Subject: Kitchen scissors with a blade cover

Hello,

We sell kitchenware to supermarkets and want our own kitchen scissors, supplied with a cover for the blades. Customers will cut herbs, meat, small poultry bones, string and packaging. They also want to strip herb stalks, twist off small bottle caps and crack shells. We expect to sell 300,000 a year.

Shut and uncovered, they must fit a drawer tray: at most 235 mm long, 105 mm wide and 15 mm thick. With the cover they should weigh no more than 140 g. We want at least 75 mm of cutting edge, and slippery food must not slide forward out of the cut. Close to the pivot the edge should give at least 3.5 times the hand's force, and at the tips at least 0.6 times.

Either hand must be able to use them, with the thumb on either side. Each finger opening should be at least 50 x 22 mm and comfortable in a long, hard cut. A strong hand squeezes with 150 N, and nothing may bend or crack. The blades should stay at the angle where they are left, yet move with less than 8 N at the fingers.

They go through the dishwasher every day, at up to 70 °C, and must not rust or trap water. Everything must comply with the food contact regulation (EC) 1935/2004.

The cover must hide the whole edge, go on either way up, stay on in a full drawer and come off with a straight pull of 5 to 15 N.

Our aim is €3.20 ex works, cover included. We expect a maker in the cutlery trade, with forging, presses, heat treatment, grinding, polishing, machining, cold heading, one- and two-component moulding and assembly, and the usual suppliers of castings, springs, fasteners and packaging.

Regards,
Purchasing, kitchenware

**Design reasoning**

**What the hand and the food ask**

I take the hand's force at the middle of the finger opening, 75 mm behind the pivot and square to the handle.

- Moment of one hand: 150 N x 75 mm = 11.3 N·m.
- The edge begins 17 mm from the pivot, so it gives 75 / 17 = 4.4 times the hand's force there, or 660 N. At the tips, 99 mm out, it gives 75 / 99 = 0.76 times, or 114 N.
- Hand and food push each blade the same way, so the pivot carries 150 + 660 = 810 N.
- Squeezed shut with nothing between the blades, the handles meet on stops 40 mm behind the pivot: 150 x 75 / 40 = 280 N.

**Decisions**

1. **Reach of the blades.** The handles end 112.5 mm behind the pivot, so the length limit allows 122 mm ahead of it. Blades that long would give only 75 / 122 = 0.61 at the tips, with almost no margin. I choose 99 mm, which leaves about 85 mm of edge.

2. **Steel blades, plastic loops.** One-piece steel scissors have the fewest joints. But an oval loop of about 10 x 11 mm section and 175 mm length is some 15 cm³, over 100 g each in steel. Two of them break the 140 g limit before the blades are counted. Plastic loops moulded over steel tangs keep the comfortable section.

3. **One outline for both blades.** Forging could vary the thickness, but it adds heating, trimming and more grinding. The price aim favours blanking from strip. Both blades share one blank, the second turned over, and both handles share one shape. That also makes the two finger openings equal, so either takes the thumb. The steel is stainless 420, hardened, ground from 3 mm strip to 2.4 mm.

4. **Blades that press on each other.** Flat blades on a tight pivot part as soon as food pushes between them. Here each blade is flat round the pivot, from 5 mm ahead to 10 mm behind, and then curves 0.5 mm toward the other at the tip. A spring draws the flats together, so the edges press where they cross: an estimated 12 N near the throat and 5 N at the tips. Tipping about the back of the flat, the tips need 5 x 109 = 545 N·mm. The spring's 125 N gives 125 x 10 = 1,250 N·mm.

5. **Edges.** A wide bevel at 20° thins the blade over about 5.6 mm. A narrow one at 50° does the cutting and is blunt enough not to bite the other blade. The upper blade has 39 scallops at 2.05 mm pitch, meant to hold slippery food over 78 mm. The lower edge is plain.

6. **A riveted pivot.** A take-apart joint is easier to clean, but it needs more machining and leaves two loose blades in the washer. A screw can work loose. I choose a shouldered rivet in stainless 304. Its hollow tail would hold water, so food-grade resin fills it. The upper blade's 6 mm hole turns on a 5.9 mm step; the 4.5 mm tail is rolled over under the lower blade. Mean shear in the tail is 810 / 15.9 mm² = 51 MPa. Water can sit under the disc spring, so the spring must be notched at the rim.

7. **Friction set by a length.** The step is 3.45 mm long: 2.4 for the blade, 0.5 for a nylon washer and 0.55 for the disc spring, which is 0.8 high when free. The nylon washer takes the sliding under the head, where stainless on stainless could gall.

8. **Holding the tang.** Nylon doesn't bond to bare polished steel, so the shape must hold, and a bonding primer on the tang keeps water out of the joint. Each tang runs along the straight bar of the loop to 86 mm behind the pivot. A lug and a 3.6 mm hole lock it, and a horn of steel runs up into the front of the bow, which a squeeze pulls inward. If the 4.5 mm tang alone carries the hand's force, its stress is 150 x 28 / 8.1 mm³ = 520 MPa, against about 1,500 for the hardened steel.

9. **A hard loop with a soft lining.** The worst stress in the hard loop is an estimated 43 MPa. ABS yields at about that even when cold. PP with 30% glass holds about 80 MPa cold but only 45 at 70 °C, which is too close, as a cracked loop can cut the hand. So the core is nylon with 30% glass, at a higher price: it holds about 80 MPa at 70 °C even when moist. Fingers press on a TPE lining, 1.2 mm deep along the bar and up to 4.6 mm at the front of the bow. Its grade bonds to nylon, or water would get in between. It leaves an opening of about 60 x 24 mm.

10. **Stops that spare the skin.** Pads 18 mm long at the front of the loops meet when the tips have just crossed. Behind them the straight bars stand 5 mm apart, which leaves room for skin.

11. **Tools behind the pivot.** Scalloped shanks grip caps and shells 16 to 28 mm behind the pivot, where the hand's force is multiplied about 3 to 5 times. A small bevelled notch beside them strips stalks.

12. **A cover that clicks.** A plain push fit on tapered blades is loose once it has moved a millimetre. The rivet's 11 mm head is already there, so the cover snaps round it through an entry 10.6 mm wide. At 10.4 mm it would take up to 19 N to pull off. Both broad walls are notched, so it fits either way up. Natural PP lets the lips spread by 0.2 mm a side.

**How each piece is made, and what that asks**

- Blades: pierced, blanked, reamed at the pivot, hardened, ground along their curve, bevelled, polished and passivated. This asks for one thickness, rounded corners and a bevel that the wheel can run out of at the heel.
- Handle cores: injection moulded in glass-filled nylon with the finished blade as an insert, its tang coated with the primer. The shank's inner face lies on the parting plane, so the mould closes on flat steel.
- Grips: a second shot into the loop, keyed on a ridge of the core.
- Rivet: cold headed, bright annealed so that the tail can be rolled without splitting, then tumbled.
- Cover: injection moulded over a core that is drawn out through the mouth, so its inside tapers.
- Bought: the stainless disc spring, 12.5 x 6.2 x 0.35 mm to DIN 2093 C sizes, and the nylon washer, 6.4 x 10 x 0.5 mm. Standard sizes serve the price aim.

**Putting it together**

1. Mould a core, then a grip, on each blade.
2. Lay the upper half on the lower, inner faces together.
3. Add the disc spring, rim down, then the nylon washer.
4. Pass the rivet through, roll its tail over, fill the hollow with food-grade resin and let it set.
5. Oil the pivot with food-grade oil.
6. Check that the pads meet with the tips crossed, and cut cloth from throat to tip.
7. Push the cover on.

**Check against the brief**

| Target | Verdict |
|---|---|
| 235 x 105 x 15 mm | Met: 212 x 94 x 12 mm; 12.9 mm high when lying on a table |
| 140 g with cover | Met: about 126 g by estimate, of which the blades are 2 x 5.3 cm³ x 7.75 = 82 g and the nylon cores 2 x 11.1 cm³ x 1.37 = 30 g |
| 75 mm of edge | Met: about 85 mm |
| Force 3.5 and 0.6 times | Met: 4.4 and 0.76 |
| Food doesn't slide; herbs, meat, bones, string, packaging, stalks, caps and shells | To be tested |
| Openings 50 x 22 mm, thumb on either side | Met: about 60 x 24 mm, both alike |
| Use in either hand | To be tested: the blades' overlap suits one hand, and the other tends to push them apart. If they part with the weakest spring, the flats must reach farther back |
| Comfort | To be tested |
| 150 N squeeze | To be tested. Estimates: rivet 170 MPa against 205; hard loop 43 MPa against about 80 at 70 °C with the nylon moist, where glass-filled PP would hold only 45. The thin lip round the flare's edge has a sharp inner corner, to be looked at first |
| Stays put, moves under 8 N | Staying put is met: a half weighs about 0.6 N, which even 112 mm out gives 67 N·mm, and oiled friction holds 3.5 x 75 x 65 / 125 = 137 with the weakest spring below. Moving is missed when dry: an estimated 3.5 N oiled, but 6 to 9 N once the oil is washed out. A softer spring would cut friction but also the hold on the blades. Notched as below, it must press with 65 to 95 N, tolerances included: the tips keep at least 650 N·mm against 545. At a dry friction of 0.45 the edges make 5 x 99 x 0.45 / 75 = 3 N of the 9, so the fingers need up to 3 + 6 x 95 / 125 = 7.6 N: close enough to 8 that it must be measured dry, and the cut tried with the weakest spring. A longer step alone is no cure: the plain spring runs from 65 to 95 N within 0.06 mm of height, and the step's own tolerance is 0.07 mm. The number and depth of the notches have to be worked out with the spring's maker, and the step's length from the force then measured |
| Dishwasher, no rust | Missed on trapped water, rust to be tested: all metal is stainless, but water can sit under the disc spring. The disc spring must be notched at the rim to let water out, with the step's length worked out anew. Water would also sit in the rivet's hollow tail and between tang and plastic: resin fills the one and primer seals the other, and both seals have to be tested in the dishwasher. The cover's closed nose can hold water too, and needs a drain hole clear of the tips |
| Food contact | To be tested |
| Cover hides the edge, either way up | Met: its notches reach 5.6 mm from the pivot, the edge runs from 17 to 99 mm, and the closed nose is at 101 mm; both broad walls are alike |
| Cover stays on in a full drawer | To be tested |
| Cover pulls off at 5 to 15 N | Missed by about 1 N at worst, by estimate. An entry 10.4 mm wide would spread the lips by 0.3 mm a side and take an estimated 12 to 19 N, depending on friction. At 10.6 mm they spread by 0.2 mm: 12 x 0.2 / 0.3 = 8 N to 19 x 0.2 / 0.3 = 13 N. Moulding 0.05 mm off a side shifts that by 2 to 3 N, to as much as 16 N, which is too much. The entry must be widened to 10.65 mm: with the same error that gives 12 x 0.125 / 0.3 = 5 N to 19 x 0.225 / 0.3 = 14 N, so the pull must then be measured |
| €3.20 | Not costed: parts, tools and assembly have to be priced, and the tools' output worked out, for 300,000 a year. Strip blades, one blank, one handle shape and a rivet serve it; nylon cores, a notched spring and the seals against water add to the cost |

The pivot's 0.1 mm of play is as much as I would allow.

The model that follows doesn't have the notched spring and the step to suit it yet, nor the resin, the primer, and the cover's drain hole and wider entry. They hold up its release.

design.py (build123d, millimetres) builds the pieces and their assembly, and ends with product, the parts list, where each made piece names the folder of its shop programs. Its other words: bodies: what moves as one, the first standing still; joins: how the copies of a body hold; joints: a tree, each at 0 in the pose drawn; after: joints that move first; holds_by: the pair that keeps a setting, or hand, or load; loose: taken away before the rest moves; lifted: off the floor for this move; flexible: thin and springy; stops: copies that meet at the end of a range; order: each copy with the way it comes from, and how far; show: about six seconds of the product at work; set: formed after fitting; beside: lies by the product; yearly: how many are made in a year; spec: the ratings, loads, sizes and flows of such a product; tolerances: datums, sizes and fits that matter, by piece.

FILE: design.py
import math
from functools import cache

from build123d import *

# Each half is drawn about the pivot, tip toward -x, loop toward +y, the inner face of the shank on z = 0.

# Blades
BLADE_T = 2.4
BEVEL, LAND = 20, 0.35  # the wide bevel: degrees from the inner face, and its height over the shank's inner face
EDGE_BEVEL = 50  # the narrow bevel that cuts, blunt enough not to bite the other blade
# The ride is a flat land round the pivot. Ahead of it each blade curves toward the other, and is drawn unloaded, tip on tip.
# The washer draws the two rides together, which springs the blades: the edges press with 12 N at the throat and 5 N at the tips.
TIP_X, RIDE_FRONT, RIDE_BACK = -100, -5, 10
SET = 0.5  # the blade's bow: how far the tip stands past the plane of the ride
RIDE_SLOPE = SET / (RIDE_BACK - TIP_X)
RIDE_Z = RIDE_SLOPE * RIDE_BACK  # at the pivot
TANG_END = 86
EDGE = [(-104, 0.1, 0), (-54, 6.9, 880), (-11.5, 9, 3), (-11.5, 20, 0)]  # x, y, corner radius; the wheel runs out at the heel
BLANK = [  # x, y, corner radius
    (-103, 0.3, 0.9), (-64, -9.6, 300), (5.5, -12.6, 3),  # tip, spine, heel
    (12, 0.5, 2), (15, 0.5, 2), (16, -1.2, 1.5), (20.5, -2.6, 4), (26, 3.7, 7),  # notch and gripping jaw
    (35, 3.7, 1.5), (37, 1.9, 1.5), (45, 1.9, 1.5), (47, 4.5, 2),  # the tang's hook
    (TANG_END, 4.5, 2), (TANG_END, 9, 2), (40, 9, 3),  # tang along the bar
    (40, 23, 10), (48, 37.9, 1.5),  # a horn up the bow, so that the bow pulls on thick plastic and not on its lip
    (24, 15.1, 30), (-2.5, 11.9, 2), (-8.5, 9.4, 2), (-54, 7.2, 880),  # flare, throat, edge with its grinding stock
]
NOTCH_AT, NOTCH_R, NOTCH_BEVEL = (13.6, -1.2), 1.8, 57  # bevelled notch that strips stalks; it doesn't shut
TEETH, TOOTH_PITCH, FIRST_TOOTH = 39, 2.05, 12  # the first is measured along the edge from its start
TOOTH_R = 0.4  # the scallop between two teeth
KEY_AT, KEY_D = (38, 6.5), 3.6  # the handle's plastic runs through this hole
STEP_HOLE, TAIL_HOLE = 6, 4.5  # reamed

# Handles. A row is a section: x, y on the outside, x, y on the loop's opening, height.
HANDLE_H = 12
BAR_Y = (2.5, 12.5)
BOW = [  # from the stop round the loop into the straight bar
    (31.5, -1, 43, -1, 9.8), (32, 7, 43, 6.5, 9.8), (33, 15, 43.5, 13.5, 10), (35, 24, 44.8, 20, 10),
    (39, 32.5, 48, 26, 10), (46.5, 39.8, 53.5, 31.3, 10.5), (58, 45, 61.5, 35.2, 11), (72, 46.8, 72.5, 37, 11),
    (87, 44.4, 84.5, 35.7, 11), (100, 37.5, 95, 31, 10.5), (108.8, 27, 102.3, 23.7, 10), (112.5, 16.5, 104.8, 16.8, 9.8),
    (110, 7.3, 103.5, 12.1, 9.8), (102.6, 2.8, 99.5, 9.7, 9.8), (95.5, 1.9, 94.5, 9.4, 10), (89.5, 2.1, 89.3, 10.6, 10.8),
    (84, 2.4, 84, 12.2, 11.8), *[(x, BAR_Y[0], x, BAR_Y[1], HANDLE_H) for x in (78, 73, 68, 63)],
]
BAR = [  # the bar turns into the stop pad
    *[(x, BAR_Y[0], x, BAR_Y[1], HANDLE_H) for x in (63, 60, 57)], (54, 2.5, 53, 12.5, HANDLE_H), (51.8, 2.4, 47.5, 12.3, HANDLE_H),
    (50.3, 1.8, 41, 11.3, 11.8), (49.5, 0.5, 36.5, 6, 11.5), (49.3, -2, 35.5, -2, 11.4),
]
CROWN = 70  # degrees up from the opening's side, where the flatter finger face meets the crown
STOP_DRAFT = 2
LIP_AT, LIP_L, LIP_W, LIP_ANGLE = (36.4, 26.8), 4.5, 1.6, 44  # the handle closes round the flare's edge
# The soft lining of the loop, from the bow's third row on: its depth at the ridge that keys it, and at the seam.
LINING = [(1.2, 3.8), (1.7, 4.9), (4.6, 5), (4.6, 5), (4, 4.5), (3.4, 4), (2.7, 3.4), (1.8, 2.9), (1.2, 2.6), (1.3, 2.7),
          (1.6, 2.8), (1.2, 2.7), (1.2, 2.7), (2, 3), *[(1.2, 3.5)] * 5]

# Pivot: a shoulder rivet, fast in the lower blade; the upper blade turns on its step
WASHER_D, WASHER_BORE, WASHER_T = 12.5, 6.2, 0.35  # disc spring with the sizes of DIN 2093 C
WASHER_FREE, WASHER_H = 0.8, 0.55  # free and fitted height: 125 N, and 95 to 140 N if 0.1 off
RIBS, RIB_R = 48, 0.2
THRUST_D, THRUST_BORE, THRUST_T = 10, 6.4, 0.5  # plastic washer that slides under the head
HEAD_D, DOME_H, HEAD_R, NECK_R = 11, 0.9, 0.4, 0.2
STEP_D = STEP_HOLE - 0.1  # running fit
TAIL_BORE, BORE_DEPTH, BORE_CONE = 3.3, 0.6, 0.5  # the hollow tail rolls over with far less force than the step bears
CURL_D, CURL_H, CURL_R = 6.5, 0.8, 0.7  # the rolled rim
SHOULDER_Z = -RIDE_Z  # on the lower blade's ride
HEAD_Z = SHOULDER_Z + BLADE_T + WASHER_H + THRUST_T
MID = HANDLE_H / 2  # from where the blades meet to the top of the handles, and of the rivet's head
LEAN, PIVOT_Z = 1.5, 4.75

# Sheath, drawn about the seat of its notch
SHEATH_SIDE = [(10, 15.9), (-64, 12.6), (-101, 4.7)]  # x, half width: past the mouth, shoulder, nose
SHOULDER_R, NOSE_R, RIM_R = 360, 4.5, 2
SHEATH_H, SHEATH_WALL = 9.1, 1.2  # at the seat
SHEATH_TAPER, SIDE_DRAFT = 0.55, 2
LIP_T, CORE_TAPER = 0.8, 0.8  # the broad walls thin toward the notch, so that its lips give
MOUTH = [(4, 0), (8, -40), (30, -40), (30, 40), (8, 40)]  # what lies beyond the shallow V of the mouth
SEAT_D, ENTRY_W = HEAD_D + 0.2, HEAD_D - 0.4  # the entry snaps over the rivet's head, with about 8 to 13 N
ENTRY_X, LEAD_R = 3.5, 1  # where the entry is narrowest, and the radius of its lips
GUIDE_Y, GUIDE_W, GUIDE_RAMP = 8, 0.6, 3  # ribs inside keep the lips above the washer and on the head
GUIDE_PLAY = (0.3, 0.1)  # over each blade, at the mouth and at the nose
SHEATH_AT, SHEATH_TURN = (-4.5, 61.4), 4

SQUEEZE = 150  # N, the most that a hand puts on the loops
AWAY = 70
OPEN = 129  # degrees, until each spine meets the other handle


def rounded(corners, close=False):
    """A line through (x, y, radius) corners."""
    with BuildLine() as line:
        FilletPolyline([c[:2] for c in corners], radius=[c[2] for c in (corners if close else corners[1:-1])], close=close)
    return line.wire()


def tooth_places():
    edge = rounded(EDGE)
    return [edge.position_at(FIRST_TOOTH + k * TOOTH_PITCH, position_mode=PositionMode.LENGTH) for k in range(TEETH)]


def run_in(angle):
    """How far a bevel at that angle runs in over the blade's thickness."""
    return BLADE_T / math.tan(math.radians(angle))


def inner_face():
    """The inner face from the side, as (x, z): shank, ride and curved blade."""
    with BuildLine() as line:
        Line((TANG_END + 1, 0), (RIDE_BACK, 0))
        ride = Line((RIDE_BACK, 0), (RIDE_FRONT, RIDE_SLOPE * (RIDE_BACK - RIDE_FRONT)))
        TangentArc(ride @ 1, (TIP_X, 0), tangent=ride % 1)
    return line.wire()


@cache
def blank():
    """The blade's outline, ground to one thickness along its set."""
    with BuildPart() as plate:
        with BuildSketch(Plane.XY.offset(-1)):
            make_face(rounded(BLANK, close=True).edges())
            with Locations(KEY_AT):
                Circle(KEY_D / 2, mode=Mode.SUBTRACT)
        extrude(amount=BLADE_T + 2, dir=(0, 0, 1))
        with BuildSketch(Plane.XZ):
            with BuildLine():
                inner, outer = inner_face(), Pos(0, BLADE_T) * inner_face()
                add([inner, outer])
                Line(inner @ 0, outer @ 0)
                Line(inner @ 1, outer @ 1)
            make_face()
        extrude(amount=HANDLE_H * 3, both=True, mode=Mode.INTERSECT)
    return plate.part


def blade(hole):
    edge = rounded(EDGE)
    steep, wide = (math.tan(math.radians(a)) for a in (EDGE_BEVEL, BEVEL))
    knee = LAND / (steep - wide)
    with BuildPart() as part:
        add(blank())
        Cylinder(hole / 2, 3 * BLADE_T, mode=Mode.SUBTRACT)
        with BuildSketch(Plane(edge @ 0, x_dir=(edge % 0).cross(Vector(0, 0, 1)), z_dir=-(edge % 0))):
            Polygon((-1, -steep), (knee, knee * steep), (run_in(BEVEL), LAND + BLADE_T), (-1, LAND + BLADE_T), align=None)
        sweep(path=edge, mode=Mode.SUBTRACT)
        with Locations(NOTCH_AT):
            Cone(NOTCH_R, NOTCH_R + run_in(NOTCH_BEVEL), BLADE_T, align=(Align.CENTER, Align.CENTER, Align.MIN), mode=Mode.SUBTRACT)
    return part.part


def make_upper_blade():
    with BuildPart() as part:
        add(blade(STEP_HOLE))
        with Locations(tooth_places()):
            Cone(TOOTH_R, TOOTH_R + run_in(EDGE_BEVEL) / 3, BLADE_T / 3, align=(Align.CENTER, Align.CENTER, Align.MIN), mode=Mode.SUBTRACT)
    return part.part


def make_lower_blade():
    return blade(TAIL_HOLE)  # plain edge


def oval(w, h):
    """A handle's section: an oval crown, and a flatter face toward the fingers (+x)."""
    turns = [math.radians(CROWN + k * (180 - CROWN) / 4) for k in range(9)]
    crown = [Vector(w / 2 * math.cos(t), h / 2 * math.sin(t)) for t in turns]
    face = Edge.make_three_point_arc(crown[-1], (w / 2, 0), crown[0]).positions([k / 4 for k in range(5)])
    return Wire([Edge.make_spline(run, parameters=list(range(len(run)))) for run in (crown[2:7], crown[6:8] + face + crown[1:3])])


def finer(rows):
    """The rows, with one more between each two on a smooth curve."""
    out = [rows[0]]
    for k, (b, c) in enumerate(zip(rows, rows[1:])):
        a = rows[k - 1] if k else [2 * p - q for p, q in zip(b, c)]
        d = rows[k + 2] if k + 2 < len(rows) else [2 * q - p for p, q in zip(b, c)]
        out += [[(9 * (q + r) - p - s) / 16 for p, q, r, s in zip(a, b, c, d)], c]
    return out


def tube(rows):
    """A loft of ovals through the rows."""
    wires = []
    for x0, y0, x1, y1, height in finer(rows):
        across = Vector(x1 - x0, y1 - y0)
        plane = Plane(Vector(x0, y0) + across / 2, x_dir=across, z_dir=across.cross(Vector(0, 0, 1)))
        wires.append(plane * oval(across.length, height))
    return Solid.make_loft(wires)


def past_stop():
    """What lies beyond the drafted face on which the two handles meet."""
    lean = HANDLE_H * math.tan(math.radians(STOP_DRAFT))
    with BuildPart() as wedge:
        with BuildSketch(Plane.YZ):
            Polygon((0, 0), (lean, HANDLE_H), (-5, HANDLE_H), (-5, -HANDLE_H), (lean, -HANDLE_H), align=None)
        extrude(amount=BAR[0][0])
    return wedge.part


@cache
def handle():
    """The handle's outside."""
    with BuildPart() as body:
        add([tube(BOW), tube(BAR)])
        with BuildSketch(), Locations(LIP_AT):
            SlotOverall(LIP_L, LIP_W, rotation=LIP_ANGLE)
        extrude(amount=BLADE_T)
        add(past_stop(), mode=Mode.SUBTRACT)
    return body.part


def seam(z):
    """The line round the loop's opening on which core and grip meet: the ridge at z = 0, or above and below the handle."""
    rows = finer([(*row[:4], depths[z != 0]) for row, depths in zip(BOW[2:], LINING)])
    points = [Vector(x1, y1, z) + Vector(x0 - x1, y0 - y1).normalized() * depth for x0, y0, x1, y1, depth in rows]
    with BuildLine() as line:
        add(Edge.make_spline(points, parameters=list(range(len(points)))))
        FilletPolyline(points[-1], (points[0].X, points[-1].Y, z), points[0], radius=points[0].Y - points[-1].Y - 0.5)
    return line.wire()


@cache
def lined_room():
    """The loop's opening with the room that the grip takes round it."""
    return Solid.make_loft([seam(z) for z in (-MID - 1, 0, MID + 1)], ruled=True)


def make_handle_core():
    """Hard, solid loop, moulded over the tang; it shows everywhere but on the finger face."""
    with BuildPart() as core:
        add(handle())
        add([lined_room(), blank()], mode=Mode.SUBTRACT)
    return core.part


def make_grip():
    """Soft lining, moulded into the loop."""
    with BuildPart() as grip:
        add(handle())
        add(lined_room(), mode=Mode.INTERSECT)
    return grip.part


def make_rivet():
    """Semi-tubular shoulder rivet as set: the step sets the washer's height, the rolled tail clamps the lower blade."""
    rim, under = MID - DOME_H, SHOULDER_Z - BLADE_T
    with BuildPart() as rivet:
        with BuildSketch(Plane.XZ):
            with BuildLine():
                add(rounded([
                    (HEAD_D / 2, rim, 0), (HEAD_D / 2, HEAD_Z, NECK_R), (STEP_D / 2, HEAD_Z, NECK_R), (STEP_D / 2, SHOULDER_Z, NECK_R),
                    (TAIL_HOLE / 2, SHOULDER_Z, 0), (TAIL_HOLE / 2, under, 0), (CURL_D / 2, under, 0),
                    (CURL_D / 2, under - CURL_H, CURL_R), (TAIL_BORE / 2, under - CURL_H, CURL_R),
                    (TAIL_BORE / 2, under + BORE_DEPTH, NECK_R), (0, under + BORE_DEPTH + BORE_CONE, 0), (0, MID, 0)]))
                TangentArc((0, MID), (HEAD_D / 2, rim), tangent=(1, 0))
            make_face()
            fillet(vertices().sort_by_distance((HEAD_D / 2, rim))[0], HEAD_R)
        revolve(axis=Axis.Z)
    return rivet.part


def make_thrust_washer():
    with BuildPart() as washer:
        with BuildSketch():
            Circle(THRUST_D / 2)
            Circle(THRUST_BORE / 2, mode=Mode.SUBTRACT)
        extrude(amount=THRUST_T)
    return washer.part


def make_spring_washer():
    """Ribbed disc spring, drawn free: the rivet's head presses it down to its fitted height."""
    cone, width = WASHER_FREE - WASHER_T, (WASHER_D - WASHER_BORE) / 2
    with BuildPart() as washer:
        with BuildSketch(Plane.XZ):
            Polygon((WASHER_D / 2, 0), (WASHER_D / 2, WASHER_T), (WASHER_BORE / 2, WASHER_FREE), (WASHER_BORE / 2, cone), align=None)
        revolve(axis=Axis.Z)
        with Locations((0, 0, WASHER_T + RIB_R / 2)), PolarLocations(WASHER_D / 2, RIBS):
            Cylinder(RIB_R, width, rotation=(0, 90 + math.degrees(math.atan(cone / width)), 0), mode=Mode.SUBTRACT)
    return washer.part


def sleeve(inset=0, top_inset=0, taper=SHEATH_TAPER):
    """The sheath's outside, or with insets the room inside it; both run past the mouth."""
    (mouth, wide), (shoulder, mid), (nose, narrow) = SHEATH_SIDE
    side = [(mouth, wide - inset, 0), (shoulder, mid - inset, SHOULDER_R), (nose + inset, narrow - 0.8 * inset, NOSE_R - inset)]
    top = Pos(0, 0, SHEATH_H / 2 - top_inset) * Rot(0, -taper, 0)
    with BuildPart() as half:
        with BuildSketch():
            make_face(rounded(side + [(x, -y, r) for x, y, r in side[::-1]], close=True).edges())
        extrude(amount=SHEATH_H / 2 + 0.5, dir=(0, 0, 1), taper=SIDE_DRAFT)
        split(bisect_by=Plane(top), keep=Keep.BOTTOM)
        fillet(half.faces().sort_by(Axis.Z)[-1].edges().sort_by(Axis.X)[:-1], RIM_R - inset)
        mirror(about=Plane.XY)
    return half.part


def hollow():
    """The room for the blades: the sleeve's inside, less four guide ribs that are ramped at the mouth."""
    mouth, nose = MOUTH[0][0], SHEATH_SIDE[-1][0]
    front, back = (BLADE_T + play for play in GUIDE_PLAY)
    with BuildPart() as ribs:
        with BuildSketch(Plane.XZ.offset(GUIDE_Y)):
            Polygon((nose, back), (mouth - GUIDE_RAMP, front), (mouth + GUIDE_RAMP / 2, SHEATH_H / 2), (nose, SHEATH_H / 2), align=None)
        extrude(amount=GUIDE_W / 2, both=True)
        mirror(about=Plane.XZ)
        mirror(about=Plane.XY)
    return sleeve(SHEATH_WALL, LIP_T, CORE_TAPER) - ribs.part


def mouth_cut():
    """The raked mouth and the keyhole notch, through both broad walls."""
    with BuildPart() as cut:
        with BuildSketch() as plan:
            Polygon(*MOUTH, align=None)
            far = ENTRY_W - SEAT_D / 2
            Polygon((0, -SEAT_D / 2), (2 * ENTRY_X, -far), (2 * ENTRY_X, far), (0, SEAT_D / 2), align=None)
            Circle(SEAT_D / 2)
            fillet([v for v in plan.vertices() if v.X > 0 and abs(v.Y) < ENTRY_W / 2], LEAD_R)
        extrude(amount=SHEATH_H, both=True)
    return cut.part


def make_sheath():
    with BuildPart() as sheath:
        add(sleeve())
        add(hollow(), mode=Mode.SUBTRACT)
        add(mouth_cut(), mode=Mode.SUBTRACT)
    return sheath.part


if __name__ == "__main__":
    upper = Location((0, 0, PIVOT_Z), (0, -LEAN, 0))
    lower = upper * Rot(180, 0, 0)
    lying = Pos(*SHEATH_AT) * Rot(0, 0, SHEATH_TURN) * Rot(0, -SHEATH_TAPER, 0) * Pos(0, 0, SHEATH_H / 2)
    core, grip = make_handle_core(), make_grip()
    assembly = Compound(children=[
        lower * make_lower_blade(),  # Lower blade-1
        lower * core,  # Handle core-1
        lower * grip,  # Grip-1
        upper * make_upper_blade(),  # Upper blade-1
        upper * core,  # Handle core-2
        upper * grip,  # Grip-2
        upper * make_rivet(),  # Rivet-1
        upper * Pos(0, 0, RIDE_Z + BLADE_T) * make_spring_washer(),  # Spring washer-1
        upper * Pos(0, 0, HEAD_Z - THRUST_T) * make_thrust_washer(),  # Thrust washer-1
        lying * make_sheath(),  # Sheath-1
    ])

pivot = [-math.sin(math.radians(LEAN)), 0, math.cos(math.radians(LEAN))]
moulded = {"from": [1, 0, 0], "travel": 90}  # not slid on, but injection moulded in place
product = {
    "name": "Kitchen shears with blade sheath",
    "yearly": 300000,
    "pieces": {
        "Upper blade": {"folder": "upper_blade", "material": "stainless steel 420", "finish": "stainless steel"},
        "Lower blade": {"folder": "lower_blade", "material": "stainless steel 420", "finish": "stainless steel"},
        "Handle core": {"folder": "handle_core", "material": "PA66-GF30", "finish": "black plastic"},  # PP-GF30 is too weak at 70 °C for a core this slim
        "Grip": {"folder": "grip", "material": "TPE", "finish": "black rubber"},  # a grade that bonds to nylon
        "Rivet": {"folder": "rivet", "material": "stainless steel 304", "finish": "stainless steel", "set": True},  # bright annealed after heading
        "Spring washer": {"bought": f"ribbed disc spring, stainless, sizes of DIN 2093 C {WASHER_D} x {WASHER_BORE} x {WASHER_T}",
                          "material": "stainless spring steel 301", "finish": "stainless steel", "grams": 0.25, "flexible": True},
        "Thrust washer": {"bought": f"plastic washer M6, {THRUST_BORE} x {THRUST_D} x {THRUST_T}, nylon",
                          "material": "pa66", "finish": "black plastic", "grams": 0.03},
        "Sheath": {"folder": "sheath", "material": "PP", "finish": "#dcdcdc plastic"},
    },
    "bodies": {
        "lower half": ["Lower blade-1", "Handle core-1", "Grip-1", "Rivet-1"],
        "upper half": ["Upper blade-1", "Handle core-2", "Grip-2", "Spring washer-1", "Thrust washer-1"],  # the plastic washer slips, the spring doesn't
        "sheath": ["Sheath-1"],
    },
    "joins": [
        ["Handle core-1", "Lower blade-1", "overmould"], ["Grip-1", "Handle core-1", "overmould"],
        ["Handle core-2", "Upper blade-1", "overmould"], ["Grip-2", "Handle core-2", "overmould"],
        ["Rivet-1", "Lower blade-1", "stake"],
    ],
    "joints": [{"name": "open", "type": "hinge", "on": "lower half", "moves": "upper half", "at": [0, 0, PIVOT_Z], "axis": pivot,
                "range": [0, OPEN], "after": {"sheath away": AWAY}, "holds_by": ["Thrust washer-1", "Rivet-1"], "lifted": True},
               {"name": "sheath away", "type": "slide", "on": "lower half", "moves": "sheath", "at": [*SHEATH_AT, SHEATH_H / 2], "axis": [0, 1, 0],
                "range": [0, AWAY], "loose": True}],
    "stops": [{"joint": "open", "at": 0, "between": ["Handle core-1", "Handle core-2"]},
              {"joint": "open", "at": OPEN, "between": ["Upper blade-1", "Handle core-1"]}],
    "order": [
        {"group": "upper", "steps": [{"put": ["Upper blade-1"]}, {"put": ["Handle core-2"], **moulded}, {"put": ["Grip-2"], **moulded}]},
        {"put": ["Lower blade-1"]}, {"put": ["Handle core-1"], **moulded}, {"put": ["Grip-1"], **moulded},
        {"put": ["@upper"], "from": pivot, "travel": 20},
        {"put": ["Spring washer-1"], "from": pivot, "travel": 10},
        {"put": ["Thrust washer-1"], "from": pivot, "travel": 10},
        {"put": ["Rivet-1"], "from": pivot, "travel": 20},  # goes in with a straight tail, which is then set
        {"put": ["Sheath-1"], "from": [0, 0, 1], "travel": 20},
    ],
    "beside": ["Sheath-1"],
    "show": [{"move": {"sheath away": AWAY}, "seconds": 0.8}, {"move": {"open": 80}, "seconds": 1.5}, {"move": {"open": 0}, "seconds": 1.2},
             {"move": {"open": 35}, "seconds": 0.6}, {"move": {"open": 0}, "seconds": 0.6},
             {"move": {"open": 35}, "seconds": 0.6}, {"move": {"open": 0}, "seconds": 0.6}],
    # The length of the rivet's step, from under the head to the shoulder, sets the washer's force.
    "tolerances": {"Rivet": {"datums": [[(STEP_D + HEAD_D) / 4, 0, HEAD_Z], [STEP_D / 2, 0, BLADE_T / 2]],
                             "features": [{"at": [(STEP_D + TAIL_HOLE) / 4, 0, SHOULDER_Z], "place": 0.07}]}},

    "spec": {"size": [211, None, 12], "grams": 126, "use": "hand tool, washed in a dishwasher", "celsius": [5, 70], "drop_mm": 900,
             "loads": [{"joint": "open", "newtons": SQUEEZE}]},
}
